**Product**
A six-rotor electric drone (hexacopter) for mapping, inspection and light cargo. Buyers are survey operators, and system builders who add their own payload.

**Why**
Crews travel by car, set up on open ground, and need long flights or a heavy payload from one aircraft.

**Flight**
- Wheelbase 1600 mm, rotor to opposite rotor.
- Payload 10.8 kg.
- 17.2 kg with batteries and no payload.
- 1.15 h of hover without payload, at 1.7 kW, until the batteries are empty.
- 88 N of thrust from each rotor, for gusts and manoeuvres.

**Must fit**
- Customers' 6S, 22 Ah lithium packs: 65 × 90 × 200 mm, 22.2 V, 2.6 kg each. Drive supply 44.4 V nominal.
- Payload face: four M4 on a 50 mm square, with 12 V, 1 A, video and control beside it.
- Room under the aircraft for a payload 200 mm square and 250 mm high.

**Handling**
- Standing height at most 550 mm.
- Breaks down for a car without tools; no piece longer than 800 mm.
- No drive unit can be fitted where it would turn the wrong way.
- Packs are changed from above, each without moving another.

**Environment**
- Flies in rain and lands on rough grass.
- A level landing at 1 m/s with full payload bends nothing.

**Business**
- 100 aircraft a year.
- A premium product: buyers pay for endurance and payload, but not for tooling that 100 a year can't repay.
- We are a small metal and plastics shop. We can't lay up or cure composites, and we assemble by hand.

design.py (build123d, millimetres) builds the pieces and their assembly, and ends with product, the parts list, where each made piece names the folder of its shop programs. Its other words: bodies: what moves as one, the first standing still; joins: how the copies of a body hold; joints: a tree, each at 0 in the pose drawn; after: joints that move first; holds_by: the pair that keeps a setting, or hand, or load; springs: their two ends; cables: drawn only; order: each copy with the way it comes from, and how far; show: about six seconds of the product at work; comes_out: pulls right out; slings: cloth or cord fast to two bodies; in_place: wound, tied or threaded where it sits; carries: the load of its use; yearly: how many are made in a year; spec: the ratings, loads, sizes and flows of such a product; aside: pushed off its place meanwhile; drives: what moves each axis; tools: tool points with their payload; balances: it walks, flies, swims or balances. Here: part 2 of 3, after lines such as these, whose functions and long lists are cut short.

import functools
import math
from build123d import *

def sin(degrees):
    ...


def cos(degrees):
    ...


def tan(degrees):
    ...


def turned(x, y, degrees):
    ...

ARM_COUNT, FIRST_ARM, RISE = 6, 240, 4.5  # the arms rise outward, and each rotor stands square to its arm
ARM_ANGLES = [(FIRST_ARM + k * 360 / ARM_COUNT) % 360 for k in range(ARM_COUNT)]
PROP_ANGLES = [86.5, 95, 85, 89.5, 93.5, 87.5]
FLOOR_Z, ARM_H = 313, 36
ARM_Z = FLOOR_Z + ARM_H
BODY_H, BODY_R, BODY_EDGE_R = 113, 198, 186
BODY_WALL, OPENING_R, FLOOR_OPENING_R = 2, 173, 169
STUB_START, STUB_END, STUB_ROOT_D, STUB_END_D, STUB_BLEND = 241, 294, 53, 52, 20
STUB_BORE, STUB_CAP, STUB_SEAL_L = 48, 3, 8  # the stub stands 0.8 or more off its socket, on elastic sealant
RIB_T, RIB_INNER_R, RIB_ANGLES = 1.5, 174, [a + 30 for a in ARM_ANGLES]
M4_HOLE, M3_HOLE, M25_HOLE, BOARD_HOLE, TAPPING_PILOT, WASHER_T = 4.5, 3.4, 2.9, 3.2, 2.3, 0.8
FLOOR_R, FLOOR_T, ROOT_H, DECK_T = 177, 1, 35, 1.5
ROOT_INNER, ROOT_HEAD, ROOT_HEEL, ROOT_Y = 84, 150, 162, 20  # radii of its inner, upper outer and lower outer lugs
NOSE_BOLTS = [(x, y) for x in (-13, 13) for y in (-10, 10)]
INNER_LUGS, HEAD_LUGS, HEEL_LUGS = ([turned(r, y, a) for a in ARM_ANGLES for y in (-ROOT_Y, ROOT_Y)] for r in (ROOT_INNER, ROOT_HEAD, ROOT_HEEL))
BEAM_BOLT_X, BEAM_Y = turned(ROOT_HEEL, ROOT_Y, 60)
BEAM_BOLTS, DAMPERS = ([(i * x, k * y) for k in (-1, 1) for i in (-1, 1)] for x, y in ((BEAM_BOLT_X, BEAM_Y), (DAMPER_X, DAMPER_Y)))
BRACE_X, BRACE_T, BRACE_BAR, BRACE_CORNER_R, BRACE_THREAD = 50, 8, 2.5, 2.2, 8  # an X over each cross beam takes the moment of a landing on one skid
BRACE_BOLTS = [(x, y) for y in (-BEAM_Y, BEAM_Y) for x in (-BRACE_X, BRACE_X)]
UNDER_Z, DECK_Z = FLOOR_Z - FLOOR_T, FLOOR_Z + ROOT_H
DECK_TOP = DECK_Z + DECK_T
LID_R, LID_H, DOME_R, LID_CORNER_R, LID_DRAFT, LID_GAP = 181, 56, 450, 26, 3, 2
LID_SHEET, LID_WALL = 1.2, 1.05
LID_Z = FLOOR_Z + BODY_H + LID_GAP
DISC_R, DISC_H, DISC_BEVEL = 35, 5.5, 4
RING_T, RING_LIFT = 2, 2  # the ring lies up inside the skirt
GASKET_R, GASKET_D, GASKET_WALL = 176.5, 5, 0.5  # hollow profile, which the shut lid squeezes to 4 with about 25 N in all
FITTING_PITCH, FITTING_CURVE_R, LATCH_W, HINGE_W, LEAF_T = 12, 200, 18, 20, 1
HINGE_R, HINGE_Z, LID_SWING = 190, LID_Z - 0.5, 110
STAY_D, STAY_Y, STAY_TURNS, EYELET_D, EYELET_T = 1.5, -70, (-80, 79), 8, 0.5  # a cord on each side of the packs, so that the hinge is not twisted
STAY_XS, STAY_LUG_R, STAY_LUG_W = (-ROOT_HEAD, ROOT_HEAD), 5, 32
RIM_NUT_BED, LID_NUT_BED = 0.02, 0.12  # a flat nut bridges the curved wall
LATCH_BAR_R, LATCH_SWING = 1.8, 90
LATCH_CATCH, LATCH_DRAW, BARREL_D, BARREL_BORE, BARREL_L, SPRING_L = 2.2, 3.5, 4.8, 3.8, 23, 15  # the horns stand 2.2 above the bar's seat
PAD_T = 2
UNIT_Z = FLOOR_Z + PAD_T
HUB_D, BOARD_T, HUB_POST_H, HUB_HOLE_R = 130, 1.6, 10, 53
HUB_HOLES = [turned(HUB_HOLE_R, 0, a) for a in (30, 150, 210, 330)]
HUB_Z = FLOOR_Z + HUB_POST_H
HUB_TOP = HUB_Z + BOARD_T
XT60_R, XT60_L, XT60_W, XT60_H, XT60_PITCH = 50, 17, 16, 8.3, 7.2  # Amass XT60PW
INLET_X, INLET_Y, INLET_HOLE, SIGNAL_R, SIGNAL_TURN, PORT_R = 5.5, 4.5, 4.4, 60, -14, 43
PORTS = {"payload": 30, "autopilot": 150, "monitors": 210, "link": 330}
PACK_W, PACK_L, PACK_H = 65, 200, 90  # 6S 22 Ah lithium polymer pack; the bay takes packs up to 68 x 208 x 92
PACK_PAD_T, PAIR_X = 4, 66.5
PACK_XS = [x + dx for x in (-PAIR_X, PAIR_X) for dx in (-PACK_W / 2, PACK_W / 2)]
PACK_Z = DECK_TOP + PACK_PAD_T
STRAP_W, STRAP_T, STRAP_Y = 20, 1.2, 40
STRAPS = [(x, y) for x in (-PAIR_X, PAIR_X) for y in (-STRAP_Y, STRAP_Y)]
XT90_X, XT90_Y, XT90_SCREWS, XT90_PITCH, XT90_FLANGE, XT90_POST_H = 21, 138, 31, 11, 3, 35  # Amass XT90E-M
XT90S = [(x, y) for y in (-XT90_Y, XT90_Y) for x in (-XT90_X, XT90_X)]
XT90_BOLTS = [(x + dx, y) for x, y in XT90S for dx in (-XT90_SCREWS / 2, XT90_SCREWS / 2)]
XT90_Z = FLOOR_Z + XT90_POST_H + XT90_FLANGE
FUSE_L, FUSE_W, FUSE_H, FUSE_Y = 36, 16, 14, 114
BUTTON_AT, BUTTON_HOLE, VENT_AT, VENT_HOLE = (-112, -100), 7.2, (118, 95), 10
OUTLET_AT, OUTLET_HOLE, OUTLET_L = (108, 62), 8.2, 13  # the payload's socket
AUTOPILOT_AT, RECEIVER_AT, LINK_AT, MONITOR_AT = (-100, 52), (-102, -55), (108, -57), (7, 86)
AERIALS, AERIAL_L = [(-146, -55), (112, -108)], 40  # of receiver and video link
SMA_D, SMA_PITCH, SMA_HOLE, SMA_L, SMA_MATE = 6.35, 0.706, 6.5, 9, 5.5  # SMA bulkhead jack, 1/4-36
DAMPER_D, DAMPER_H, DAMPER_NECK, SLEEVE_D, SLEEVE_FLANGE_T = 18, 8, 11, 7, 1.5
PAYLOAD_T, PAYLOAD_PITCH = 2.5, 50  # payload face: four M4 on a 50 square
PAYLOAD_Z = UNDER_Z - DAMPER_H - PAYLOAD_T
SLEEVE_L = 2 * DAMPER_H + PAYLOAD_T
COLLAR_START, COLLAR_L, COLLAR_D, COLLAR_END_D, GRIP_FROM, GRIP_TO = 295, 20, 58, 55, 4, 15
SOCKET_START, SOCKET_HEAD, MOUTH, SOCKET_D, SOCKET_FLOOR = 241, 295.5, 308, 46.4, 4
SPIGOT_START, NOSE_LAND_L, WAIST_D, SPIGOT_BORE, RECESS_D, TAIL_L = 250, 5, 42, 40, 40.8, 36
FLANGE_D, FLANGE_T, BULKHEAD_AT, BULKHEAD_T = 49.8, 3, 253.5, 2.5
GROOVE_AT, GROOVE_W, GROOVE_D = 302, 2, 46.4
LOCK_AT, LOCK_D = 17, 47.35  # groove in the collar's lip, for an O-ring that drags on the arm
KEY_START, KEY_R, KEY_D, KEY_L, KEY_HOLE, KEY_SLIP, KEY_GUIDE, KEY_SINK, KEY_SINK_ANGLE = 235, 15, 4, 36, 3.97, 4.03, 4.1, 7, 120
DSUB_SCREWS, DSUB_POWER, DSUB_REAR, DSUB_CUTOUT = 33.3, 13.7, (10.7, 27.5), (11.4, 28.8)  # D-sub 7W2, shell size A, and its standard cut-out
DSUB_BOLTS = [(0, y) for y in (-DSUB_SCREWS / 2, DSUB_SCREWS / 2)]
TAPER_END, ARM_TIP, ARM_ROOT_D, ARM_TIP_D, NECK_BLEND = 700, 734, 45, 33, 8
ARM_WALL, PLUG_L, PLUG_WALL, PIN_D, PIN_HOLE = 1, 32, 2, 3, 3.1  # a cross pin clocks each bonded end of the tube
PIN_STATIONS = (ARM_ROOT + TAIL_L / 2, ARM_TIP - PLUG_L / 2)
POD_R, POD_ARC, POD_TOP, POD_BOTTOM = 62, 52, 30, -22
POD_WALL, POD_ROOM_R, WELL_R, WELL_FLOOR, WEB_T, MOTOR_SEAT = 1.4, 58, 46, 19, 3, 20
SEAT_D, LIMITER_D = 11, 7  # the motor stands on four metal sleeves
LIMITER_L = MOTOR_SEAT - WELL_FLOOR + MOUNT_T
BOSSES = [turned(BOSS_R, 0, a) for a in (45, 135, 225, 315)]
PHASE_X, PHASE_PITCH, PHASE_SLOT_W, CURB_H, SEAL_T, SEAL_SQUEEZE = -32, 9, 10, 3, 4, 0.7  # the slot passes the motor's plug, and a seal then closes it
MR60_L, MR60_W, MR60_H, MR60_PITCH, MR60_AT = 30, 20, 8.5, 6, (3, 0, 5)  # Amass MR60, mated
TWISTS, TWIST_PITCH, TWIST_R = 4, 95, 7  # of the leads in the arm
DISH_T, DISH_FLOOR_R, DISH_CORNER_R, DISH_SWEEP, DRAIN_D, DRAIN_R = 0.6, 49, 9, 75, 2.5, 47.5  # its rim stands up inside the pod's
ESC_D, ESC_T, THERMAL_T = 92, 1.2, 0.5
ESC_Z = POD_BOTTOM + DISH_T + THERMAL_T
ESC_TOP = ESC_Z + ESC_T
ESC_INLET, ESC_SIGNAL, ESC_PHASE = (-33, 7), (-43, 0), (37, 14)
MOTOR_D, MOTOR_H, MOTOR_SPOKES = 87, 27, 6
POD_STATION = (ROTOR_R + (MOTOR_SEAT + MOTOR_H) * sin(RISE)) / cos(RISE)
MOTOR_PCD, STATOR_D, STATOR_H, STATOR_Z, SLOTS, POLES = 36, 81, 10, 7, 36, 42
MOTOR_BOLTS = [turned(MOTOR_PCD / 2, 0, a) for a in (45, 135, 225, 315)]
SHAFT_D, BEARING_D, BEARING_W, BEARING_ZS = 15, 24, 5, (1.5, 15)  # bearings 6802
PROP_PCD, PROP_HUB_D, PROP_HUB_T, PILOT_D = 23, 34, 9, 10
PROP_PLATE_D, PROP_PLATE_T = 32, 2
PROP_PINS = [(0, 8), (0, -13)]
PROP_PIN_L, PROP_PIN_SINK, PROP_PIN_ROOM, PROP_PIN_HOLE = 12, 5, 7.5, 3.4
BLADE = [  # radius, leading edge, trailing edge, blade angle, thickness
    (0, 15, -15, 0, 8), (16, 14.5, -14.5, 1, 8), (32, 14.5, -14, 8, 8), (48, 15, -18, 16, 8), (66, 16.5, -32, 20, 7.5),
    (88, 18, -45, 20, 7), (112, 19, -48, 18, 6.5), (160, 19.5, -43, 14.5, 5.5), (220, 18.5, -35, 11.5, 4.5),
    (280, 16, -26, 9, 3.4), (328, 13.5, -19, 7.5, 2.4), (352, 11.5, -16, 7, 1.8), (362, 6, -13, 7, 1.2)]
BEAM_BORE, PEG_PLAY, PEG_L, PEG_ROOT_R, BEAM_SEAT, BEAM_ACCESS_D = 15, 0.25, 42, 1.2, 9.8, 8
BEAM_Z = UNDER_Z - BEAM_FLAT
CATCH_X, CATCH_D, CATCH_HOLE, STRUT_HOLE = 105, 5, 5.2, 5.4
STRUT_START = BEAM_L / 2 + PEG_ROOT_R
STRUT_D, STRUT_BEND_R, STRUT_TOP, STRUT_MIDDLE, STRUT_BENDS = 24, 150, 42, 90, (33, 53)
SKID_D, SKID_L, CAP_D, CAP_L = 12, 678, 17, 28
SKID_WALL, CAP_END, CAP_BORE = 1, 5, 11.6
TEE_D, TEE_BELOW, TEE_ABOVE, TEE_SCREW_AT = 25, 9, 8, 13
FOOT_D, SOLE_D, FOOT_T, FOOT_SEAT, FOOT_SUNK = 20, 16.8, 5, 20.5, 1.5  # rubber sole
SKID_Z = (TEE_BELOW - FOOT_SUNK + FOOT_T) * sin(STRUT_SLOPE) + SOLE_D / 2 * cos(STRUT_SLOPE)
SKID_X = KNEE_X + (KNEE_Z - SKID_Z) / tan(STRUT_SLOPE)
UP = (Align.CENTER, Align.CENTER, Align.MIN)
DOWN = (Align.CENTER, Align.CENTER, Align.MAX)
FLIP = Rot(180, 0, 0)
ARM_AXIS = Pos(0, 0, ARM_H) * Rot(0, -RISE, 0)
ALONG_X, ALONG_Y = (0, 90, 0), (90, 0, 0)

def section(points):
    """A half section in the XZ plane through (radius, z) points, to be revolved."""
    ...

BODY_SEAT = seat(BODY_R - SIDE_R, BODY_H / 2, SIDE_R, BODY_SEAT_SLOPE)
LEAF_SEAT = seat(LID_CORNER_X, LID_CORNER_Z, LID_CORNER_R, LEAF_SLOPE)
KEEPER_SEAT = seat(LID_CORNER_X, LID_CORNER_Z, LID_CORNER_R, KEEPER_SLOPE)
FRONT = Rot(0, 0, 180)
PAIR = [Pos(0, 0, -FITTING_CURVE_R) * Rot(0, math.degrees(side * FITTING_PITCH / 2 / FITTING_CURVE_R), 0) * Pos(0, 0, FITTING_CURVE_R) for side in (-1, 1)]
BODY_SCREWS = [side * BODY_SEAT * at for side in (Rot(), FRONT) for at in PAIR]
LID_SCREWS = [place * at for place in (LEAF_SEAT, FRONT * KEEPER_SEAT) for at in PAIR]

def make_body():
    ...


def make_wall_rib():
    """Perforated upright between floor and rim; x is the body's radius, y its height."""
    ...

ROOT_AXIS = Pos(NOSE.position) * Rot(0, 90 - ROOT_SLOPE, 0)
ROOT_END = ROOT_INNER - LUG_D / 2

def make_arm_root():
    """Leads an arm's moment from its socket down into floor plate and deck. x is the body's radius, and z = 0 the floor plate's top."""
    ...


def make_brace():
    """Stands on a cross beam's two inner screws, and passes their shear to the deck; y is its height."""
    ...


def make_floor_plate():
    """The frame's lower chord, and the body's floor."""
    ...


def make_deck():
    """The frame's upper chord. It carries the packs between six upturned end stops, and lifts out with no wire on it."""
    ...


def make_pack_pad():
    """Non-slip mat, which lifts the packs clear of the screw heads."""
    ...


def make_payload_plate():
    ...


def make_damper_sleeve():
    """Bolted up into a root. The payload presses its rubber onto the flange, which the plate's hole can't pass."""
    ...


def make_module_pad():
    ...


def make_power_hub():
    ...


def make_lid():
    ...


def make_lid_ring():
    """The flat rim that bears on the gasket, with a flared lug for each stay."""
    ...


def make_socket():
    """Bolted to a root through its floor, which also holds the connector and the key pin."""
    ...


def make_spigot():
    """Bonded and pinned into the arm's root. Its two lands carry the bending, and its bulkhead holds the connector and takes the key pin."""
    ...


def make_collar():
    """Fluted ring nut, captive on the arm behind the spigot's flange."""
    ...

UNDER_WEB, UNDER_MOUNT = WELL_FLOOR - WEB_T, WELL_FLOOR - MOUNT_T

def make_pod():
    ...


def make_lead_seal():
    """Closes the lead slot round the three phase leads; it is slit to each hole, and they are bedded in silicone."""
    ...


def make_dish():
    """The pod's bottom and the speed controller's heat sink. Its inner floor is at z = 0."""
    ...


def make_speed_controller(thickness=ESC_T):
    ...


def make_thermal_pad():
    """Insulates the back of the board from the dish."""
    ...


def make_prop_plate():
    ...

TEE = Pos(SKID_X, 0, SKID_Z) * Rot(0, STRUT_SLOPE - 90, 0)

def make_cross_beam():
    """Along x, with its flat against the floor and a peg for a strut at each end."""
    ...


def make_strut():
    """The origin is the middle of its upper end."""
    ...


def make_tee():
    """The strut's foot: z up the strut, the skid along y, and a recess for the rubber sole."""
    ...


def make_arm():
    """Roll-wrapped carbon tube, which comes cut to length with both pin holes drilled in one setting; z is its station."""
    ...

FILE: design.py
def make_stub_seal():
    """Sealant, buttered on a socket before it goes into its stub; z is its station."""
    with BuildPart() as seal:
        revolve(section([(SOCKET_D / 2, STUB_END - STUB_SEAL_L), (STUB_BORE / 2, STUB_END - STUB_SEAL_L), (STUB_BORE / 2, STUB_END), (SOCKET_D / 2, STUB_END)]))
    return seal.part


def make_skid():
    with BuildPart() as skid:
        with BuildSketch(Plane.XZ):
            Circle(SKID_D / 2)
            Circle(SKID_D / 2 - SKID_WALL, mode=Mode.SUBTRACT)
        extrude(amount=SKID_L / 2, both=True)
    return skid.part


def make_gasket():
    with BuildPart() as gasket:
        with BuildSketch(Plane.XZ):
            with Locations((GASKET_R, GASKET_D / 2)):
                Circle(GASKET_D / 2)
                Rectangle(GASKET_D, GASKET_D / 2, align=(Align.CENTER, Align.MAX))
                Circle(GASKET_D / 2 - GASKET_WALL, mode=Mode.SUBTRACT)
        revolve()
    return gasket.part


def blade_section(row, side, hand):
    """A rounded slab at the hub that turns into a cambered aerofoil."""
    radius, lead, trail, angle, thickness = row
    foil, chord, points = min(max(radius - 16, 0) / 50, 1), lead - trail, []
    for k in range(20):
        u = (1 - side * cos(18 * k)) / 2
        full = math.copysign(abs(sin(18 * k)) ** (0.4 + 0.6 * foil), sin(18 * k)) if k % 10 else 0
        y = lead - u * chord
        z = y * tan(angle) + thickness / 2 * full * (1 + 1.1 * foil * (0.5 - u)) + 0.14 * foil * chord * u * (1 - u)
        points.append((side * radius, side * hand * y, PROP_HUB_T / 2 + z))
    return Wire([Edge.make_spline(half, parameters=list(range(11))) for half in (points[:11], points[10:] + points[:1])])


def make_propeller(hand):
    """hand: 1 turns anticlockwise seen from above, -1 clockwise."""
    with BuildPart() as propeller:
        add(Solid.make_loft([blade_section(row, -1, hand) for row in BLADE[:0:-1]] + [blade_section(row, 1, hand) for row in BLADE]))
        Cylinder(PROP_HUB_D / 2, PROP_HUB_T, align=UP)
        Cylinder(PILOT_D / 2 + 0.02, PROP_HUB_T, align=UP, mode=Mode.SUBTRACT)
        with PolarLocations(PROP_PCD / 2, 4, 45):
            Cylinder(1.6, PROP_HUB_T, align=UP, mode=Mode.SUBTRACT)
        with Locations(PROP_PINS[hand < 0]):
            Cylinder(PROP_PIN_HOLE / 2, PROP_PIN_ROOM, align=UP, mode=Mode.SUBTRACT)
    return propeller.part


def make_motor_stator():
    """Base, bearing tube and the laminated stack with its 36 teeth."""
    tube_top = BEARING_ZS[1] + BEARING_W
    with BuildPart() as stator:
        revolve(section([(BEARING_D / 2, 0), (22.5, 0), (22.5, 8), (26, 8), (26, 10.5), (14, 10.5), (14, tube_top), (BEARING_D / 2, tube_top),
                         (BEARING_D / 2, BEARING_ZS[1]), (11, BEARING_ZS[1]), (11, BEARING_ZS[0] + BEARING_W), (BEARING_D / 2, BEARING_ZS[0] + BEARING_W)]))
        with BuildSketch(Plane.XY.offset(STATOR_Z)):
            Circle(30)
            Circle(25.5, mode=Mode.SUBTRACT)
            with PolarLocations(0, SLOTS):
                Polygon((29, -1.2), (39, -1.2), (39, -2.6), (STATOR_D / 2 - 0.1, -2.6), (STATOR_D / 2 - 0.1, 2.6), (39, 2.6), (39, 1.2), (29, 1.2), align=None)
        extrude(amount=STATOR_H)
        with Locations(*MOTOR_BOLTS):
            Cylinder(2, 8, align=UP, mode=Mode.SUBTRACT)
    return stator.part


def make_motor_winding():
    with BuildPart() as coil:
        with BuildSketch(Plane.YZ.offset(30.3)):
            with Locations((0, STATOR_Z + STATOR_H / 2)):
                RectangleRounded(5, STATOR_H + 4, 1.8)
                Rectangle(2.4, STATOR_H, mode=Mode.SUBTRACT)
        extrude(amount=8.4)
    with BuildPart() as winding:
        with PolarLocations(0, SLOTS):
            add(coil.part)
        revolve(section([(31, STATOR_Z - 3), (34, STATOR_Z - 3), (34, STATOR_Z - 1.2), (31, STATOR_Z - 1.2)]))
    return winding.part


def make_motor_bearing():
    with BuildPart() as bearing:
        revolve(section([(SHAFT_D / 2 + 0.01, 0), (9, 0), (9, 0.4), (10.8, 0.4), (10.8, 0), (BEARING_D / 2, 0), (BEARING_D / 2, BEARING_W), (10.8, BEARING_W),
                         (10.8, BEARING_W - 0.4), (9, BEARING_W - 0.4), (9, BEARING_W), (SHAFT_D / 2 + 0.01, BEARING_W)]))
    return bearing.part


def make_motor_bell():
    """Spoked top with cooling notches in its rim, its hollow shaft, the propeller's seat and its pilot."""
    rim_r, shoulder = MOTOR_D / 2, BEARING_ZS[1] + BEARING_W
    with BuildPart() as bell:
        revolve(section([(5.5, 0), (SHAFT_D / 2, 0), (SHAFT_D / 2, 0.5), (7, 0.5), (7, BEARING_ZS[0]), (SHAFT_D / 2, BEARING_ZS[0]), (SHAFT_D / 2, shoulder),
                         (8.8, shoulder), (8.8, 21), (15, 21), (16, 22.5), (41, 20), (41, 19), (rim_r, 19), (rim_r, 21), (rim_r - 1.5, 22.5), (16, 25),
                         (16, MOTOR_H), (PILOT_D / 2, MOTOR_H), (PILOT_D / 2, MOTOR_H + 4), (3, MOTOR_H + 4), (3, 22), (5.5, 19)]))
        with BuildSketch(Plane.XY.offset(19)) as windows:
            Circle(39.5)
            Circle(19, mode=Mode.SUBTRACT)
            with PolarLocations(rim_r / 2, MOTOR_SPOKES):
                Rectangle(rim_r, 6, mode=Mode.SUBTRACT)
            fillet(windows.vertices(), 3)
        extrude(amount=MOTOR_H, mode=Mode.SUBTRACT)
        with Locations((0, 0, 19)):
            with PolarLocations(rim_r - 1, POLES // 2):
                Box(4, 6, 2.4, mode=Mode.SUBTRACT)
        with Locations((0, 0, MOTOR_H)):
            with PolarLocations(PROP_PCD / 2, 4, 45):
                Cylinder(1.5, 6.5, align=DOWN, mode=Mode.SUBTRACT)
        with Locations(*[(x, y, MOTOR_H) for x, y in PROP_PINS]):
            Cylinder(PIN_HOLE / 2, PROP_PIN_SINK, align=DOWN, mode=Mode.SUBTRACT)
    return bell.part


def make_motor_magnets():
    """The steel flux ring with its 42 magnets, 0.3 off the teeth."""
    with BuildPart() as ring:
        revolve(section([(42.3, 5), (MOTOR_D / 2, 5), (MOTOR_D / 2, 19), (42.3, 19)]))
        with BuildSketch(Plane.XY.offset(STATOR_Z)):
            with PolarLocations(STATOR_D / 2 + 1.3, POLES):
                Rectangle(2, 4.8)
        extrude(amount=STATOR_H)
    return ring.part


def make_motor_circlip():
    with BuildPart() as clip:
        with BuildSketch():
            Circle(8.9)
            Circle(7, mode=Mode.SUBTRACT)
            with Locations((8, 0)):
                Rectangle(6, 3, mode=Mode.SUBTRACT)
        extrude(amount=1)
    return clip.part


def make_dsub(male):
    """D-sub 7W2: two power contacts and five signal pins. The flange's back is at z = 0, and it mates toward +z."""
    with BuildPart() as plug:
        with BuildSketch():
            RectangleRounded(12.5, 39.1, 3)
            with Locations(*DSUB_BOLTS):
                Circle(1.55, mode=Mode.SUBTRACT)
        extrude(amount=1)
        with BuildSketch():
            RectangleRounded(*DSUB_REAR, 2.8)
        extrude(amount=-4)
        with GridLocations(0, DSUB_POWER, 1, 2):
            Cylinder(2.5, 8, align=DOWN)
        with BuildSketch(Plane.XY.offset(1)):
            if male:
                RectangleRounded(9.2, 26.1, 2.9)
                RectangleRounded(8.3, 25.2, 2.5, mode=Mode.SUBTRACT)
            else:
                RectangleRounded(7.9, 24.7, 2.3)
            with GridLocations(0, DSUB_POWER, 1, 2):
                Circle(1.8 if male else 1.85, mode=Mode.ADD if male else Mode.SUBTRACT)
        extrude(amount=6)
    return plug.part


def make_xt60_socket():
    with BuildPart() as socket:
        Box(XT60_L, XT60_W, XT60_H, align=(Align.MIN, Align.CENTER, Align.MIN))
        with Locations((XT60_L, 0, XT60_H / 2)):
            with GridLocations(0, XT60_PITCH, 1, 2):
                Cylinder(1.75, 14, rotation=(0, 90, 0), mode=Mode.SUBTRACT)
    return socket.part


def make_xt60_plug():
    with BuildPart() as plug:
        with BuildSketch(Plane.YZ):
            RectangleRounded(XT60_W, XT60_H, 1.5)
        extrude(amount=16)
        with GridLocations(0, XT60_PITCH, 1, 2):
            Cylinder(1.75, 13, rotation=(0, 90, 0))
    return plug.part


def make_xt90_socket():
    """The flange lies under z = 0."""
    with BuildPart() as socket:
        with BuildSketch():
            RectangleRounded(XT90_SCREWS + 8, 13, 4)
            with GridLocations(XT90_SCREWS, 0, 2, 1):
                Circle(BOARD_HOLE / 2, mode=Mode.SUBTRACT)
        extrude(amount=-XT90_FLANGE)
        with BuildSketch(Plane.XY.offset(-5)):
            RectangleRounded(22, 11, 2)
        extrude(amount=17)
        with BuildSketch(Plane.XY.offset(2)):
            RectangleRounded(19, 8.5, 1.5)
        extrude(amount=10, mode=Mode.SUBTRACT)
    return socket.part


def make_xt90_plug():
    with BuildPart() as plug:
        with BuildSketch():
            RectangleRounded(22, 11, 2)
        extrude(amount=16)
        with BuildSketch():
            RectangleRounded(19.04, 8.54, 1.5)
        extrude(amount=-9.5)
    return plug.part


def make_phase_plug():
    """Keyed three-pole plug and socket, mated along x."""
    with BuildPart() as plug:
        with BuildSketch(Plane.YZ):
            RectangleRounded(MR60_W, MR60_H, 3)
        extrude(amount=MR60_L / 2, both=True)
    return plug.part


def make_case(length, width, height, edge=2):
    """The case of a pack or an electronic unit, standing on z = 0."""
    with BuildPart() as case:
        Box(length, width, height, align=UP)
        fillet(case.edges(), edge)
    return case.part


def make_video_link():
    with BuildPart() as link:
        add(make_case(68, 48, 21))
        with Locations((0, 0, 21)):
            with GridLocations(5, 0, 11, 1):
                Box(2.5, 48, 6, mode=Mode.SUBTRACT)
    return link.part


def make_antenna():
    with BuildPart() as antenna:
        Cylinder(25, 13, align=DOWN)
        fillet(antenna.edges().filter_by(GeomType.CIRCLE), 3)
    return antenna.part


def make_strap():
    """Round a pair of packs and the deck, through its window, in the XZ plane; z = 0 is the deck's underside."""
    height = PACK_Z + PACK_H - DECK_Z
    with BuildPart() as strap:
        with BuildSketch(Plane.XZ):
            with Locations((0, height / 2)):
                RectangleRounded(2 * (PACK_W + STRAP_T), height + 2 * STRAP_T, 1 + STRAP_T)
                RectangleRounded(2 * PACK_W, height, 1, mode=Mode.SUBTRACT)
        extrude(amount=STRAP_W / 2, both=True)
    return strap.part


def make_standoff(thread, flats, length):
    with BuildPart() as standoff:
        with BuildSketch():
            RegularPolygon(flats / 2, 6, major_radius=False)
            Circle(thread / 2, mode=Mode.SUBTRACT)
        extrude(amount=length)
    return standoff.part


def make_damper():
    """Half of a centre-bolted mount: its neck, above z = 0, stands in the plate's hole."""
    with BuildPart() as damper:
        revolve(section([(SLEEVE_D / 2, PAYLOAD_T / 2), (DAMPER_NECK / 2, PAYLOAD_T / 2), (DAMPER_NECK / 2, 0), (DAMPER_D / 2, 0), (DAMPER_D / 2, 2 - DAMPER_H),
                         (DAMPER_D / 2 - 1, -DAMPER_H), (SLEEVE_D / 2, -DAMPER_H)]))
    return damper.part


def make_limiter():
    """Knurled sleeve that takes a motor screw's clamp force off the nylon."""
    with BuildPart() as limiter:
        revolve(section([(M4_HOLE / 2, 0), (LIMITER_D / 2 - 0.3, 0), (LIMITER_D / 2, 0.3), (LIMITER_D / 2, LIMITER_L), (M4_HOLE / 2, LIMITER_L)]))
    return limiter.part


def make_aerial_jack():
    """SMA bulkhead jack on a coaxial lead; its hexagon lies on z = 0, and it mates toward -z."""
    with BuildPart() as jack:
        with BuildSketch():
            RegularPolygon(4, 6, major_radius=False)
        extrude(amount=2)
        Cylinder(1.6, SMA_L, align=UP)
        Cylinder(SMA_D / 2, SMA_L, align=DOWN)
    return jack.part


def make_aerial():
    """Stub antenna, screwed onto its jack; the floor plate is its ground plane."""
    with BuildPart() as aerial:
        revolve(section([(0, -SMA_MATE), (SMA_D / 2, -SMA_MATE), (SMA_D / 2, 0), (4.5, 0), (4.5, -10), (3.5, -AERIAL_L), (0, -AERIAL_L)]))
        fillet(aerial.edges().sort_by(Axis.Z)[0], 2.5)
    return aerial.part

def make_vent():
    """Its membrane lets air through to the barometer, and keeps water out."""
    hole_r = VENT_HOLE / 2
    with BuildPart() as vent:
        revolve(section([(0, -1.5), (hole_r + 1.5, -1.5), (hole_r + 1.5, 0), (hole_r, 0), (hole_r, FLOOR_T), (hole_r + 0.6, FLOOR_T),
                         (hole_r - 0.5, FLOOR_T + 2.5), (3, FLOOR_T + 2.5), (3, -1), (0, -1)]))
    return vent.part


def make_outlet():
    """M8 sensor socket: 12 V, return, video and control. It mates toward -z."""
    with BuildPart() as outlet:
        revolve(section([(0, 1), (3.4, 1), (3.4, -4), (5.5, -4), (5.5, 0), (4, 0), (4, 8), (2.8, 8), (2.8, OUTLET_L), (0, OUTLET_L)]))
    return outlet.part


def make_button():
    with BuildPart() as button:
        revolve(section([(0, -14), (4.75, -14), (4.75, -FLOOR_T), (3.5, -FLOOR_T), (3.5, 3), (2, 3), (2, 8), (0, 8)]))
        with Locations((0, 0, -14)):
            Box(6, 0.6, 5.1, align=DOWN)
    return button.part


def make_snap_button():
    """V-spring in a peg's bore; its button, on the z axis, stands out through peg and strut."""
    seat_z = math.sqrt((BEAM_BORE / 2) ** 2 - 4 ** 2)
    with BuildPart() as catch:
        with BuildSketch(Plane.XZ):
            Polygon((5, -seat_z), (5, 0.5 - seat_z), (-28, 0.5 - seat_z), (3, seat_z - 0.5), (2.7, seat_z), (-30, -seat_z), align=None)
        extrude(amount=4, both=True)
        with Locations((0, 0, 0.2 - seat_z)):
            Cylinder(CATCH_D / 2, STRUT_D / 2 + 4 - seat_z, align=DOWN)
        fillet(catch.edges().sort_by(Axis.Z)[0], 2)
    return catch.part


def make_skid_cap():
    with BuildPart() as cap:
        revolve(section([(0, CAP_END), (CAP_D / 2, CAP_END), (CAP_D / 2, CAP_END + 8 - CAP_L), (SKID_D / 2 + 0.8, CAP_END - CAP_L), (CAP_BORE / 2, CAP_END - CAP_L), (CAP_BORE / 2, 0), (0, 0)]))
        fillet(cap.edges().filter_by(GeomType.CIRCLE).sort_by(Axis.Z)[-1], 6)
    return cap.part


def leaf_plate(width, above, below):
    """A fitting's foot in a seat's frame, curved to the wall, with its two screw holes."""
    with BuildPart() as plate:
        with BuildSketch(Plane.XZ):
            with Locations((0, -FITTING_CURVE_R)):
                Circle(FITTING_CURVE_R + LEAF_T)
                Circle(FITTING_CURVE_R, mode=Mode.SUBTRACT)
        extrude(amount=above + below, both=True)
        with BuildSketch():
            with Locations((0, (below - above) / 2)):
                RectangleRounded(width, above + below, 1.5)
        extrude(amount=2 * LEAF_T, both=True, mode=Mode.INTERSECT)
        with Locations(*PAIR):
            Cylinder(M25_HOLE / 2, 4 * LEAF_T, mode=Mode.SUBTRACT)
    return plate.part


def local(place, point):
    return (place.inverse() * Pos(*point)).position


AT_BODY, AT_LID = Pos(0, 0, FLOOR_Z), Pos(0, 0, LID_Z)
HINGE_AT = (0, HINGE_R, HINGE_Z)
LATCH_PIVOT = Vector(0, -6, 4)
KEEPER_BAR = Vector(0, 5.5, 3.5)
LATCH_AT = (AT_BODY * FRONT * BODY_SEAT * Pos(LATCH_PIVOT)).position
BAR_AT = (AT_LID * FRONT * KEEPER_SEAT * Pos(KEEPER_BAR)).position
LATCH_REACH = (BAR_AT - LATCH_AT).length
LATCH_LEAN = math.degrees(math.atan2(BAR_AT.Y - LATCH_AT.Y, BAR_AT.Z - LATCH_AT.Z))


def make_hinge_body_leaf():
    pin = local(AT_BODY * BODY_SEAT, HINGE_AT)
    with BuildPart() as leaf:
        add(leaf_plate(HINGE_W, -pin.Y - 3, 5))
        with GridLocations(HINGE_W - 6, 0, 2, 1):
            with Locations(pin):
                Cylinder(2.5, 5.8, rotation=ALONG_X)
            with Locations((0, pin.Y + 2.5, 0)):
                Box(5.8, 4, pin.Z, align=UP)
        with Locations(pin):
            Cylinder(1, HINGE_W - 6, rotation=ALONG_X)
    return leaf.part


def make_hinge_lid_leaf():
    pin = local(AT_LID * LEAF_SEAT, HINGE_AT)
    with BuildPart() as leaf:
        add(leaf_plate(HINGE_W, 4, 7))
        with BuildSketch(Plane.YZ):
            Polygon((5.5, 0), (7, 0), (pin.Y + 0.8, pin.Z - 1), (pin.Y - 0.8, pin.Z), (5.5, LEAF_T), align=None)
            with Locations((pin.Y, pin.Z)):
                Circle(2)
                Circle(1.03, mode=Mode.SUBTRACT)
        extrude(amount=4, both=True)
    return leaf.part


def make_latch_base():
    with BuildPart() as base:
        add(leaf_plate(LATCH_W, 9, 4))
        with GridLocations(8, 0, 2, 1):
            with Locations((0, LATCH_PIVOT.Y, 0)):
                Box(1.5, 5, LATCH_PIVOT.Z, align=UP)
            with Locations(LATCH_PIVOT):
                Cylinder(2.6, 1.5, rotation=ALONG_X)
        with Locations(LATCH_PIVOT):
            Cylinder(1, LATCH_W - 4, rotation=ALONG_X)
    return base.part


SPRING_FOOT = BARREL_L - 1 - SPRING_L


def make_latch_barrel():
    """Swings on the base's pin, which is the origin, and houses the draw spring."""
    with BuildPart() as barrel:
        Cylinder(BARREL_D / 2, BARREL_L, align=UP)
        Cylinder(2.5, 6.3, rotation=ALONG_X)
        Cylinder(1.03, 6.3, rotation=ALONG_X, mode=Mode.SUBTRACT)
        revolve(section([(0, SPRING_FOOT - 2), (BARREL_BORE / 2, SPRING_FOOT - 2), (BARREL_BORE / 2, BARREL_L - 1), (1.15, BARREL_L - 1), (1.15, BARREL_L), (0, BARREL_L)]), mode=Mode.SUBTRACT)
    return barrel.part


def make_latch_spring():
    with BuildPart() as spring:
        revolve(section([(1.2, 0), (1.8, 0), (1.8, SPRING_L), (1.2, SPRING_L)]))
    return spring.part


def make_latch_hook():
    """Draw bar with a T head, which the spring pulls toward the pivot, its origin."""
    head_r, head_z = BARREL_BORE / 2 - 0.05, SPRING_FOOT - 1
    with BuildPart() as hook:
        revolve(section([(0, head_z), (head_r, head_z), (head_r, SPRING_FOOT), (1.1, SPRING_FOOT), (1.1, BARREL_L + 1), (1.5, BARREL_L + 1), (1.5, LATCH_REACH), (0, LATCH_REACH)]))
        with Locations((0, 0, LATCH_REACH)):
            Cylinder(LATCH_BAR_R, LATCH_W - 2, rotation=ALONG_X)
    return hook.part


def make_latch_keeper():
    """A fork with two horns. The T head lies in the cradle behind them, and must be drawn up against its spring to pass."""
    bar = (AT_LID * FRONT * KEEPER_SEAT).inverse() * Pos(BAR_AT) * Rot(-LATCH_LEAN, 0, 0)
    with BuildPart() as keeper:
        add(leaf_plate(LATCH_W, 3.5, 12))
        with BuildSketch(Plane(bar) * Plane.YZ.location):
            tip = LATCH_CATCH - LATCH_BAR_R
            Polygon((0, -LATCH_BAR_R / 2), (-LATCH_BAR_R, tip), (-LATCH_BAR_R - 1.2, tip), (-LATCH_BAR_R - 2, -2), (-2, -5), (2.4, -5), (2.4, -LATCH_BAR_R / 2), align=None)
            Circle(LATCH_BAR_R + 0.01, mode=Mode.SUBTRACT)
        extrude(amount=LATCH_W / 2 - 2, both=True)
        split(bisect_by=Plane.XY.offset(-0.2))
        with Locations((0, KEEPER_BAR.Y + 5, 0)):
            Box(3.4, 14, 20, mode=Mode.SUBTRACT)
    return keeper.part


STAY_FEET = [(0, -ROOT_Y, DECK_TOP + WASHER_T + EYELET_T / 2), (0, STAY_Y, LID_Z + RING_LIFT - EYELET_T / 2)]


def make_lid_stay():
    """Cord from a deck screw to the lid ring's lug. With the lid shut its slack lies beside the packs."""
    (_, low_y, low_z), (_, high_y, high_z) = STAY_FEET
    (fore, aft), loop = STAY_TURNS, 8
    with BuildPart() as stay:
        with BuildLine(Plane.YZ) as cord:
            FilletPolyline((low_y - EYELET_D, low_z), (fore, low_z), (fore, low_z + loop), (aft, low_z + loop), (aft, low_z + 2 * loop),
                           (high_y + 2 * EYELET_D, low_z + 2 * loop), (high_y + 2 * EYELET_D, high_z), (high_y + EYELET_D, high_z), radius=3)
        with BuildSketch(Plane(cord.line @ 0, z_dir=cord.line % 0)):
            Circle(STAY_D / 2)
        sweep(path=cord.wire())
        for foot, hole, way in zip(STAY_FEET, (M4_HOLE, M25_HOLE), (-1, 1)):
            with BuildSketch(Plane(foot)):
                with Locations((0, way * (EYELET_D / 2 + 1))):
                    Rectangle(3, EYELET_D)
                Circle(EYELET_D / 2)
                Circle(hole / 2, mode=Mode.SUBTRACT)
            extrude(amount=EYELET_T / 2, both=True)
    return stay.part


# ================= Standard parts =================

def make_screw(d, length, head_d, head_h, crown_d, key):
    """Socket screw; a crown much narrower than the head makes it a button head."""
    shoulder = head_h * (0.15 if crown_d < 0.6 * head_d else 0.9)
    head = [(head_d / 2, 0), (head_d / 2, shoulder)] + [(0.46 * head_d, 0.4 * head_h)] * (crown_d < 0.6 * head_d) + [(crown_d / 2, head_h)]
    with BuildPart() as screw:
        revolve(section([(0, -length), (0.38 * d, -length), (d / 2, 0.12 * d - length), (d / 2, 0), *head, (0, head_h)]))
        with BuildSketch(Plane.XY.offset(head_h)):
            RegularPolygon(key / 2, 6, major_radius=False)
        extrude(amount=-0.55 * head_h, mode=Mode.SUBTRACT)
    return screw.part


def make_button_screw(d, length):
    return make_screw(d, length, 1.9 * d, 0.55 * d, 0.78 * d, 0.62 * d)


def make_cap_screw(d, length):
    return make_screw(d, length, 1.5 * d + 1, d, 0.9 * (1.5 * d + 1), d / 2 + 1)


def make_tapping_screw(length):
    with BuildPart() as screw:
        revolve(section([(0, -length), (0.3, -length), (1.45, 2.3 - length), (1.45, 0), (2.75, 0), (2.75, 1.4), (1.8, 2.4), (0, 2.4)]))
        with Locations((0, 0, 2.4)):
            Box(3, 0.7, 2.4, mode=Mode.SUBTRACT)
            Box(0.7, 3, 2.4, mode=Mode.SUBTRACT)
    return screw.part


def make_nut(d, flats, height):
    with BuildPart() as nut:
        with BuildSketch():
            RegularPolygon(flats / 2, 6, major_radius=False)
        extrude(amount=height)
        revolve(section([(d / 2, 0), (flats / 2, 0), (0.6 * flats, 0.4), (0.6 * flats, height - 0.4), (flats / 2, height), (d / 2, height)]), mode=Mode.INTERSECT)
    return nut.part


def make_lock_nut():
    """M2.5, with a nylon insert in its crown."""
    with BuildPart() as nut:
        add(make_nut(2.5, 5, 2))
        revolve(section([(1.25, 2), (2.35, 2), (2.35, 2.4), (2, 2.75), (1.25, 2.75)]))
    return nut.part


def make_washer():
    with BuildPart() as washer:
        with BuildSketch():
            Circle(9 / 2)
            Circle(4.3 / 2, mode=Mode.SUBTRACT)
        extrude(amount=WASHER_T)
    return washer.part


def make_pin(d, length):
    with BuildPart() as pin:
        Cylinder(d / 2, length, align=UP)
        chamfer(pin.edges().filter_by(GeomType.CIRCLE), 0.1 * d)
    return pin.part


def make_foot():
    with BuildPart() as foot:
        Cone(SOLE_D / 2, FOOT_D / 2, FOOT_T, align=DOWN)
    return foot.part


def make_o_ring(bore, cord=1.5):
    with BuildPart() as ring:
        Torus((bore + cord) / 2, cord / 2)
    return ring.part


# ================= Places =================

def along(angle, station):
    """On an arm's axis, with z outward and x downward."""
    return AT_BODY * Rot(0, 0, angle) * ARM_AXIS * Pos(station, 0, 0) * Rot(0, 90, 0)


def keyed(station):
    """The six arms' frames at a station, with x toward the key pin: below the axis for anticlockwise rotors, above it for clockwise ones."""
    return [along(a, station) * Rot(0, 0, 180 * (k % 2)) for k, a in enumerate(ARM_ANGLES)]


PODS = [AT_BODY * Rot(0, 0, a) * ARM_AXIS * Pos(POD_STATION, 0, 0) for a in ARM_ANGLES]
MOTORS = [pod * Pos(0, 0, MOTOR_SEAT) for pod in PODS]
ROTORS = [motor * Rot(0, 0, a) for motor, a in zip(MOTORS, PROP_ANGLES)]
PROP_BOLTS = [turned(PROP_PCD / 2, 0, a) for a in (45, 135, 225, 315)]
BODY_DSUBS = [along(a, SOCKET_START + SOCKET_FLOOR) for a in ARM_ANGLES]
ARM_DSUBS = [along(a, BULKHEAD_AT) * FLIP for a in ARM_ANGLES]
LEG_SIDES = [Rot(0, 0, 0), Rot(0, 0, 180)]
LEGS = [side * Pos(0, y, 0) for side in LEG_SIDES for y in (-BEAM_Y, BEAM_Y)]
TEES = [leg * TEE for leg in LEGS]
TEE_SCREWS = [at * Pos(0, 0, TEE_SCREW_AT) * Rot(turn, 0, 0) * Pos(0, 0, STRUT_D / 2) for at in TEES for turn in (90, -90)]
MONITORS = [(MONITOR_AT[0], y) for y in (-MONITOR_AT[1], MONITOR_AT[1])]
FUSES = [Pos(0, y, 0) * Rot(0, 0, 90) for y in (-FUSE_Y, FUSE_Y)]
FLOOR_PADS = [Pos(x + dx, y, 0) for x, y in (AUTOPILOT_AT, LINK_AT) for dx in (-15, 15)] + [Pos(x, y, 0) for x, y in [RECEIVER_AT] + MONITORS] + FUSES
ANTENNA_Z = LID_Z + LID_H + DISC_H - LID_WALL - PAD_T
LATCH = Pos(LATCH_AT) * Rot(-LATCH_LEAN, 0, 0)

# Beam and payload screws take eight of the lower lugs. Each outer lug has a washer over its register, and two of them also a stay's eyelet.
free = lambda lugs, taken: [lug for lug in lugs if min(math.dist(lug, other) for other in taken) > 1]
FLOOR_WASHERS = [Pos(x, y, UNDER_Z) * FLIP for x, y in free(HEEL_LUGS, BEAM_BOLTS)]
DECK_WASHERS = [Pos(x, y, DECK_TOP) for x, y in HEAD_LUGS]
FLOOR_SCREWS = [at * Pos(0, 0, WASHER_T) for at in FLOOR_WASHERS] + [Pos(x, y, UNDER_Z) * FLIP for x, y in free(INNER_LUGS, DAMPERS)]
DECK_SCREWS = [Pos(x, y, DECK_TOP + WASHER_T + EYELET_T * (math.hypot(abs(x) - ROOT_HEAD, y + ROOT_Y) < 1)) for x, y in HEAD_LUGS]
DECK_SCREWS += [Pos(x, y, DECK_TOP) for x, y in INNER_LUGS + BRACE_BOLTS]

if __name__ == "__main__":
    root, brace, arm, motor_pod, socket, spigot, collar = make_arm_root(), make_brace(), make_arm(), make_pod(), make_socket(), make_spigot(), make_collar()
    dish, controller, thermal_pad, prop_plate = make_dish(), make_speed_controller(), make_thermal_pad(), make_prop_plate()
    stator, winding, bearing = make_motor_stator(), make_motor_winding(), make_motor_bearing()
    bell, magnets, circlip = make_motor_bell(), make_motor_magnets(), make_motor_circlip()
    prop_ccw, prop_cw, dsub_socket, dsub_plug = make_propeller(1), make_propeller(-1), make_dsub(False), make_dsub(True)
    rib, module_pad, strap, sleeve, damper = make_wall_rib(), make_module_pad(), make_strap(), make_damper_sleeve(), make_damper()
    beam, strut, tee, skid, cap, catch, foot = make_cross_beam(), make_strut(), make_tee(), make_skid(), make_skid_cap(), make_snap_button(), make_foot()
    pack, monitor, fuse = make_case(PACK_W, PACK_L, PACK_H, 4), make_case(20, 30, 16), make_case(FUSE_W, FUSE_L, FUSE_H)
    xt60_socket, xt60_plug, xt90_socket, xt90_plug = make_xt60_socket(), make_xt60_plug(), make_xt90_socket(), make_xt90_plug()
    hub_post, pack_post = make_standoff(3, 5.5, HUB_POST_H), make_standoff(3, 5.5, XT90_POST_H)
    jack, jack_nut, aerial = make_aerial_jack(), make_standoff(SMA_D, 8, 2), make_aerial()
    phase_plug, limiter, lead_seal, stub_seal = make_phase_plug(), make_limiter(), make_lead_seal(), make_stub_seal()
    m25x4, m25x6, m25x8, m3x6, m3x8 = (make_button_screw(*size) for size in ((2.5, 4), (2.5, 6), (2.5, 8), (3, 6), (3, 8)))
    m4x8, m4x12 = (make_button_screw(4, length) for length in (8, 12))
    cap_m3x16, cap_m4x10, cap_m4x30 = (make_cap_screw(*size) for size in ((3, 16), (4, 10), (4, 30)))
    st13, lock_nut, washer = make_tapping_screw(13), make_lock_nut(), make_washer()
    key, root_pin, pod_pin = make_pin(KEY_D, KEY_L), make_pin(PIN_D, ARM_ROOT_D), make_pin(PIN_D, ARM_TIP_D)
    prop_pin = make_pin(PIN_D, PROP_PIN_L)
    o_ring, lock_ring, stay = make_o_ring(43.5), make_o_ring(45), make_lid_stay()
    assembly = Compound(children=[
        AT_BODY * make_body(),  # Body-1
        Pos(0, 0, UNDER_Z) * make_floor_plate(),  # Floor plate-1
        *[AT_BODY * Rot(0, 0, a) * Rot(90, 0, 0) * Pos(0, 0, -RIB_T / 2) * rib for a in RIB_ANGLES],  # Wall rib
        *[AT_BODY * Rot(0, 0, a) * root for a in ARM_ANGLES],  # Arm root
        *[Pos(0, y + BRACE_T / 2, FLOOR_Z) * Rot(90, 0, 0) * brace for y in (-BEAM_Y, BEAM_Y)],  # Brace
        Pos(0, 0, DECK_Z) * make_deck(),  # Deck-1
        *[at * washer for at in FLOOR_WASHERS],  # Floor washer
        *[at * m4x8 for at in FLOOR_SCREWS],  # Floor screw
        *[at * washer for at in DECK_WASHERS],  # Deck washer
        *[at * m4x8 for at in DECK_SCREWS],  # Deck screw
        Pos(0, 0, PAYLOAD_Z) * make_payload_plate(),  # Payload plate-1
        *[Pos(x, y, PAYLOAD_Z) * side * damper for side in (Pos(), Pos(0, 0, PAYLOAD_T) * FLIP) for x, y in DAMPERS],  # Payload damper
        *[Pos(x, y, UNDER_Z - SLEEVE_L) * sleeve for x, y in DAMPERS],  # Damper sleeve
        *[Pos(x, y, UNDER_Z - SLEEVE_L - SLEEVE_FLANGE_T) * FLIP * cap_m4x30 for x, y in DAMPERS],  # Payload screw
        Pos(*VENT_AT, UNDER_Z) * make_vent(),  # Vent-1
        Pos(*OUTLET_AT, UNDER_Z) * make_outlet(),  # Payload socket-1
        Pos(*OUTLET_AT, FLOOR_Z) * make_standoff(8, 11, 2.5),  # Payload socket nut-1
        *[Pos(x, y, FLOOR_Z) * jack for x, y in AERIALS],  # Antenna jack
        *[Pos(x, y, UNDER_Z) * FLIP * jack_nut for x, y in AERIALS],  # Antenna jack nut
        Pos(*AERIALS[0], FLOOR_Z - SMA_L + SMA_MATE) * aerial,  # Control antenna-1
        Pos(*AERIALS[1], FLOOR_Z - SMA_L + SMA_MATE) * aerial,  # Video antenna-1
        *[Pos(x, y, FLOOR_Z) * hub_post for x, y in HUB_HOLES],  # Hub post
        *[Pos(x, y, UNDER_Z) * FLIP * m3x6 for x, y in HUB_HOLES],  # Hub post screw
        Pos(0, 0, HUB_Z) * make_power_hub(),  # Power hub-1
        *[Pos(x, y, HUB_TOP) * m3x6 for x, y in HUB_HOLES],  # Hub screw
        *[Rot(0, 0, a) * Pos(XT60_R, 0, HUB_TOP) * xt60_socket for a in ARM_ANGLES],  # Hub socket
        *[Rot(0, 0, a) * Pos(XT60_R + XT60_L, 0, HUB_TOP + XT60_H / 2) * xt60_plug for a in ARM_ANGLES],  # Loom plug
        *[AT_BODY * at * module_pad for at in FLOOR_PADS],  # Module pad
        Pos(0, 0, ANTENNA_Z) * module_pad,  # Module pad-10
        Pos(*AUTOPILOT_AT, UNIT_Z) * make_case(58, 39, 17),  # Autopilot-1
        Pos(*LINK_AT, UNIT_Z) * make_video_link(),  # Video link-1
        Pos(*RECEIVER_AT, UNIT_Z) * make_case(26, 40, 14),  # Receiver-1
        *[Pos(x, y, UNIT_Z) * monitor for x, y in MONITORS],  # Power monitor
        *[Pos(0, 0, UNIT_Z) * at * fuse for at in FUSES],  # String fuse
        Pos(0, 0, ANTENNA_Z) * make_antenna(),  # Satellite antenna-1
        Pos(*BUTTON_AT, UNDER_Z) * FLIP * make_button(),  # Arming button-1
        Pos(*BUTTON_AT, UNDER_Z) * FLIP * make_standoff(7, 10, 1.8),  # Button nut-1
        *[Pos(x, y, FLOOR_Z) * pack_post for x, y in XT90_BOLTS],  # Pack socket post
        *[Pos(x, y, UNDER_Z) * FLIP * m3x6 for x, y in XT90_BOLTS],  # Pack post screw
        *[Pos(x, y, XT90_Z) * xt90_socket for x, y in XT90S],  # Pack socket
        *[Pos(x, y, XT90_Z) * m3x8 for x, y in XT90_BOLTS],  # Pack socket screw
        *[Pos(x, y, XT90_Z + 12) * xt90_plug for x, y in XT90S],  # Pack plug
        Pos(0, 0, DECK_TOP) * make_pack_pad(),  # Pack pad-1
        *[Pos(x, 0, PACK_Z) * pack for x in PACK_XS],  # Battery pack
        *[Pos(x, y, DECK_Z) * strap for x, y in STRAPS],  # Strap
        Pos(0, 0, FLOOR_Z + BODY_H) * make_gasket(),  # Lid gasket-1
        AT_LID * make_lid(),  # Lid-1
        AT_LID * Pos(0, 0, RING_LIFT) * make_lid_ring(),  # Lid ring-1
        AT_BODY * BODY_SEAT * make_hinge_body_leaf(),  # Hinge body leaf-1
        AT_LID * LEAF_SEAT * make_hinge_lid_leaf(),  # Hinge lid leaf-1
        AT_BODY * FRONT * BODY_SEAT * make_latch_base(),  # Latch base-1
        LATCH * make_latch_barrel(),  # Latch barrel-1
        LATCH * Pos(0, 0, SPRING_FOOT) * make_latch_spring(),  # Latch spring-1
        LATCH * make_latch_hook(),  # Latch hook-1
        AT_LID * FRONT * KEEPER_SEAT * make_latch_keeper(),  # Latch keeper-1
        *[Pos(x, 0, 0) * stay for x in STAY_XS],  # Lid stay
        *[Pos(x, STAY_Y, LID_Z + RING_LIFT + RING_T) * m25x6 for x in STAY_XS],  # Stay screw
        *[Pos(x, STAY_Y, LID_Z + RING_LIFT - EYELET_T) * FLIP * lock_nut for x in STAY_XS],  # Stay nut
        *[AT_BODY * at * Pos(0, 0, LEAF_T) * m25x8 for at in BODY_SCREWS],  # Rim screw
        *[AT_BODY * at * Pos(0, 0, -BODY_WALL - RIM_NUT_BED) * FLIP * lock_nut for at in BODY_SCREWS],  # Rim nut
        *[AT_LID * at * Pos(0, 0, LEAF_T) * m25x6 for at in LID_SCREWS],  # Lid screw
        *[AT_LID * at * Pos(0, 0, -LID_WALL - LID_NUT_BED) * FLIP * lock_nut for at in LID_SCREWS],  # Lid nut
        *[at * socket for at in keyed(SOCKET_START)],  # Socket
        *[along(a, 0) * stub_seal for a in ARM_ANGLES],  # Stub seal
        *[at * Pos(KEY_R, 0, 0) * key for at in keyed(KEY_START)],  # Key pin
        *[at * Pos(x, y, 0) * m4x12 for at in BODY_DSUBS for x, y in NOSE_BOLTS],  # Socket screw
        *[at * dsub_socket for at in BODY_DSUBS],  # Body connector
        *[at * dsub_plug for at in ARM_DSUBS],  # Arm connector
        *[at * Pos(x, y, 1) * m25x4 for at in BODY_DSUBS + ARM_DSUBS for x, y in DSUB_BOLTS],  # Connector screw
        *[at * spigot for at in keyed(SPIGOT_START)],  # Spigot
        *[along(a, GROOVE_AT + GROOVE_W / 2) * o_ring for a in ARM_ANGLES],  # O-ring
        *[along(a, COLLAR_START) * collar for a in ARM_ANGLES],  # Collar
        *[along(a, COLLAR_START + LOCK_AT + GROOVE_W / 2) * lock_ring for a in ARM_ANGLES],  # Collar O-ring
        *[along(a, 0) * arm for a in ARM_ANGLES],  # Arm
        *[along(a, PIN_STATIONS[0]) * Rot(*ALONG_Y) * Pos(0, 0, -ARM_ROOT_D / 2) * root_pin for a in ARM_ANGLES],  # Spigot pin
        *[along(a, PIN_STATIONS[1]) * Rot(*ALONG_Y) * Pos(0, 0, -ARM_TIP_D / 2) * pod_pin for a in ARM_ANGLES],  # Pod pin
        *[pod * motor_pod for pod in PODS],  # Pod
        *[pod * Pos(x, y, UNDER_MOUNT) * limiter for pod in PODS for x, y in MOTOR_BOLTS],  # Motor sleeve
        *[pod * Pos(PHASE_X, 0, WELL_FLOOR + CURB_H - SEAL_T) * lead_seal for pod in PODS],  # Lead seal
        *[pod * Pos(0, 0, ESC_Z) * controller for pod in PODS],  # Speed controller
        *[pod * Pos(0, 0, ESC_Z - THERMAL_T) * thermal_pad for pod in PODS],  # Thermal pad

        *[pod * Pos(0, 0, POD_BOTTOM + DISH_T) * dish for pod in PODS],  # Heat sink dish
        *[pod * Pos(x, y, POD_BOTTOM) * FLIP * st13 for pod in PODS for x, y in BOSSES],  # Dish screw
        *[at * stator for at in MOTORS],  # Motor stator
        *[at * winding for at in MOTORS],  # Motor winding
        *[at * Pos(0, 0, z) * bearing for at in MOTORS for z in BEARING_ZS],  # Motor bearing
        *[at * bell for at in ROTORS],  # Motor bell
        *[at * magnets for at in ROTORS],  # Motor magnet ring
        *[at * Pos(0, 0, BEARING_ZS[0] - 1) * circlip for at in ROTORS],  # Motor circlip
        *[at * Pos(*PROP_PINS[k % 2], MOTOR_H - PROP_PIN_SINK) * prop_pin for k, at in enumerate(ROTORS)],  # Propeller pin
        *[pod * Pos(x, y, UNDER_MOUNT) * FLIP * washer for pod in PODS for x, y in MOTOR_BOLTS],  # Motor washer
        *[pod * Pos(x, y, UNDER_MOUNT - WASHER_T) * FLIP * m4x12 for pod in PODS for x, y in MOTOR_BOLTS],  # Motor screw
        *[pod * Pos(*MR60_AT) * phase_plug for pod in PODS],  # Motor plug
        *[at * Pos(0, 0, MOTOR_H) * prop_ccw for at in ROTORS[0::2]],  # Propeller CCW
        *[at * Pos(0, 0, MOTOR_H) * prop_cw for at in ROTORS[1::2]],  # Propeller CW
        *[at * Pos(0, 0, MOTOR_H + PROP_HUB_T) * prop_plate for at in ROTORS],  # Propeller plate
        *[at * Pos(x, y, MOTOR_H + PROP_HUB_T + PROP_PLATE_T) * cap_m3x16 for at in ROTORS for x, y in PROP_BOLTS],  # Propeller screw
        *[Pos(0, y, BEAM_Z) * beam for y in (-BEAM_Y, BEAM_Y)],  # Cross beam
        *[Pos(x, y, BEAM_Z + BEAM_SEAT) * FLIP * cap_m4x10 for x, y in BEAM_BOLTS + BRACE_BOLTS],  # Beam screw
        *[leg * Pos(CATCH_X, 0, BEAM_Z) * catch for leg in LEGS],  # Snap button
        *[leg * Pos(STRUT_START, 0, BEAM_Z) * strut for leg in LEGS],  # Strut
        *[at * tee for at in TEES],  # Tee
        *[at * m25x6 for at in TEE_SCREWS],  # Tee screw
        *[at * Pos(0, 0, FOOT_SUNK - TEE_BELOW) * foot for at in TEES],  # Foot
        *[side * Pos(SKID_X, 0, SKID_Z) * skid for side in LEG_SIDES],  # Skid
        *[side * Pos(SKID_X, 0, SKID_Z) * Rot(turn, 0, 0) * Pos(0, 0, SKID_L / 2) * cap for side in LEG_SIDES for turn in (90, -90)],  # Skid cap
    ])


# ================= Product =================

ARMS = range(1, ARM_COUNT + 1)
X, Y, Z = (1, 0, 0), (0, 1, 0), (0, 0, 1)
BACK, FORE, BELOW = (-1, 0, 0), (0, -1, 0), (0, 0, -1)
BLACK, CARBON, BRIGHT, YELLOW = "#141416 plastic", "#2e3034 plastic", "stainless steel", "#e0a818 plastic"
ANODISED, LAMINATE = "#17181a anodised aluminium", "#1c1d20 plastic"
MOTOR = "brushless outrunner motor 8110 with two pin holes in its seat, 100 rpm/V, 50 V 38 A"
DSUB, HINGE, DRAW_LATCH = "D-sub 7W2 connector 40 A, ", "stainless lid hinge 20 mm", "stainless sprung draw latch with T head, 12 N"


def copies(piece, numbers):
    return [f"{piece}-{n}" for n in numbers]


def share(piece, n, each):
    """The copies of a piece that belong to arm n."""
    return copies(piece, range((n - 1) * each + 1, n * each + 1))


def first(piece, count):
    return share(piece, 1, count)


def outward(n):
    return tuple(along(ARM_ANGLES[n - 1], 0).z_axis.direction)


def scaled(way, factor):
    return [factor * v for v in way]


def normal(place):
    return tuple(place.z_axis.direction)


def tapped(d, pitch, places, top, bottom, male=False):
    return [{"male": male, "d": d, "pitch": pitch, "from": [x, y, top], "to": [x, y, bottom]} for x, y in places]


def threaded(d, pitch, places, depth):
    """Tapped holes that enter at frames' origins, against their z."""
    return [{"male": False, "d": d, "pitch": pitch, "from": list(at.position), "to": list((at * Pos(0, 0, -depth)).position)} for at in places]


def made(folder, material, finish, **more):
    return {"folder": folder, "material": material, "finish": finish, **more}


def unit(name, material, finish, grams, **more):
    return {"bought": name, "material": material, "finish": finish, "grams": grams, **more}


def put(names, way, travel):
    return {"put": [names] if isinstance(names, str) else names, "from": list(way), "travel": travel}


def lead(d, colour, body, place, *points):
    """A cable through (point, direction) pairs, given in the frame of place."""
    turn = Location((0, 0, 0), tuple(place.orientation))
    return {"d": d, "finish": f"{colour} rubber", "through": [
        [body, list((place * Pos(*at)).position), list((turn * Pos(Vector(way).normalized())).position)] for at, way in points]}


def arm_cables(n):
    """Hub, through the root to the body's connector; arm's connector to the speed controller; from there through a plug to the motor.
    The twist in the arm gives slack, so that the board swings out of the pod; silicone anchors the leads beside their pads and seals the joints."""
    angle, pod, body = ARM_ANGLES[n - 1], PODS[n - 1], f"arm {n}"
    axis, spoke = (cos(RISE), 0, sin(RISE)), Rot(0, 0, angle)
    on_axis = lambda station, y: ((station * cos(RISE), y, ARM_Z + station * sin(RISE)), axis)
    in_root = lambda back, y: (tuple((AT_BODY * ROOT_AXIS * Pos(0, y, -back)).position), normal(ROOT_AXIS))
    plug_z, tail, root = HUB_TOP + XT60_H / 2, SOCKET_START + SOCKET_FLOOR, BULKHEAD_AT - POD_STATION
    root_pin, pod_pin = (station - POD_STATION for station in PIN_STATIONS)
    past_pin = lambda x, turn: ((x, TWIST_R * cos(turn), TWIST_R * sin(turn)), X)
    strand = lambda start: [past_pin(root_pin, start), *[
        (((root_pin + pod_pin + TWIST_PITCH * (a / 180 - TWISTS)) / 2, TWIST_R * cos(start + a), TWIST_R * sin(start + a)),
         (TWIST_PITCH / (2 * math.pi * TWIST_R), -sin(start + a), cos(start + a))) for a in range(90, 360 * TWISTS, 90)], past_pin(pod_pin, start)]
    cables = []
    for side, colour in ((1, "red"), (-1, "black")):
        y = side * DSUB_POWER / 2
        cables += [
            lead(3.5, colour, "frame", spoke, ((XT60_R + XT60_L + 16, side * XT60_PITCH / 2, plug_z), X), ((135, side * 5, plug_z), X), in_root(60, y), on_axis(tail - 8, y)),
            lead(3.5, colour, body, pod, ((root + 8, y, 0), X), *strand(side * 45 - 90), ((-POD_R - 4, side * ESC_INLET[1], -4), X),
                 ((ESC_INLET[0], side * ESC_INLET[1], ESC_TOP + 1.75), (1, 0, -0.3)))]
    port = (*turned(SIGNAL_R + 3, 0, SIGNAL_TURN), HUB_TOP + 2)
    cables += [
        lead(2, "white", "frame", spoke, (port, (1, 0, 0.1)), ((ROOT_END, -10.5, plug_z + 2), (1, 0.25, 0.1)), ((135, 0, plug_z + 4), (1, 0, 0.1)), in_root(60, 0), on_axis(tail - 4, 0)),
        lead(2, "white", body, pod, ((root + 4, 0, 0), X), *strand(90), ((-POD_R, 0, 2), (1, 0, -0.4)), ((*ESC_SIGNAL, ESC_TOP + 1), (1, 0, -1)))]
    for k in (-1, 0, 1):
        pole = lambda end: ((MR60_AT[0] + end * MR60_L / 2, k * MR60_PITCH, MR60_AT[2]), BACK)
        in_seal = lambda z: ((PHASE_X, k * PHASE_PITCH, z), Z)
        cables += [lead(3, "black", body, pod, ((ESC_PHASE[0], k * ESC_PHASE[1], ESC_TOP), Z), pole(1)),
                   lead(3, "black", body, pod, pole(-1), in_seal(UNDER_WEB), in_seal(MOTOR_SEAT + STATOR_Z - 3))]
    return cables


def string_cables(side):
    """Two packs in series, plugged in at the front (-1) or the rear (1): a fuse links their sockets, and a monitor leads on to the hub.
    Both strings are soldered to the hub on the bench and go in with it; none of their leads touches the deck."""
    y, out, inward = side * XT90_Y, (0, side, 0), (0, -side, 0)
    under, over_fuse, plug_top, half = XT90_Z - 5, UNIT_Z + FUSE_H + 4, XT90_Z + 28, XT90_PITCH / 2
    inlet = lambda x: ((x, side * INLET_Y, HUB_TOP + 2.6), inward)
    over_rim = lambda x: ((x, side * 52, HUB_TOP + 8), inward)
    cables = []
    for x in (-1, 1):
        pack_x = x * (PAIR_X + side * PACK_W / 2)
        for pole, colour in ((-1, "red"), (1, "black")):
            cables.append(lead(5, colour, "frame", Pos(), ((pack_x + pole * half, side * PACK_L / 2, PACK_Z + 68), out), ((x * XT90_X + pole * half, y, plug_top), BELOW)))
    return cables + [
        *[lead(5, "red", "frame", Pos(), ((x * (XT90_X + half), y, under), BELOW), ((x * 35, side * (FUSE_Y + 9), UNIT_Z + 9), (0.2 * x, -side, -0.4)),
               ((x * FUSE_L / 2, side * FUSE_Y, UNIT_Z + FUSE_H / 2), (-x, 0, 0))) for x in (-1, 1)],
        lead(5, "red", "frame", Pos(), ((XT90_X - half, y, under), BELOW), ((11, side * (FUSE_Y + 4), over_fuse), (-0.2, -side, 0)),
             ((MONITOR_AT[0], side * (MONITOR_AT[1] + 15), over_fuse - 4), (0, -side, -0.4))),
        lead(5, "red", "frame", Pos(), ((MONITOR_AT[0], side * (MONITOR_AT[1] - 15), UNIT_Z + 13), (0, -side, 0.3)), over_rim(INLET_X), inlet(INLET_X)),
        lead(5, "black", "frame", Pos(), ((half - XT90_X, y, under), BELOW), ((-13, side * (FUSE_Y + 4), over_fuse), (0.1, -side, 0)),
             ((-10, side * MONITOR_AT[1], over_fuse), (0.1, -side, 0)), over_rim(-INLET_X), inlet(-INLET_X))]


def port(name):
    """A socket on the hub, whose cable leaves upward."""
    return (*turned(PORT_R, 0, PORTS[name]), HUB_TOP + 4), Z
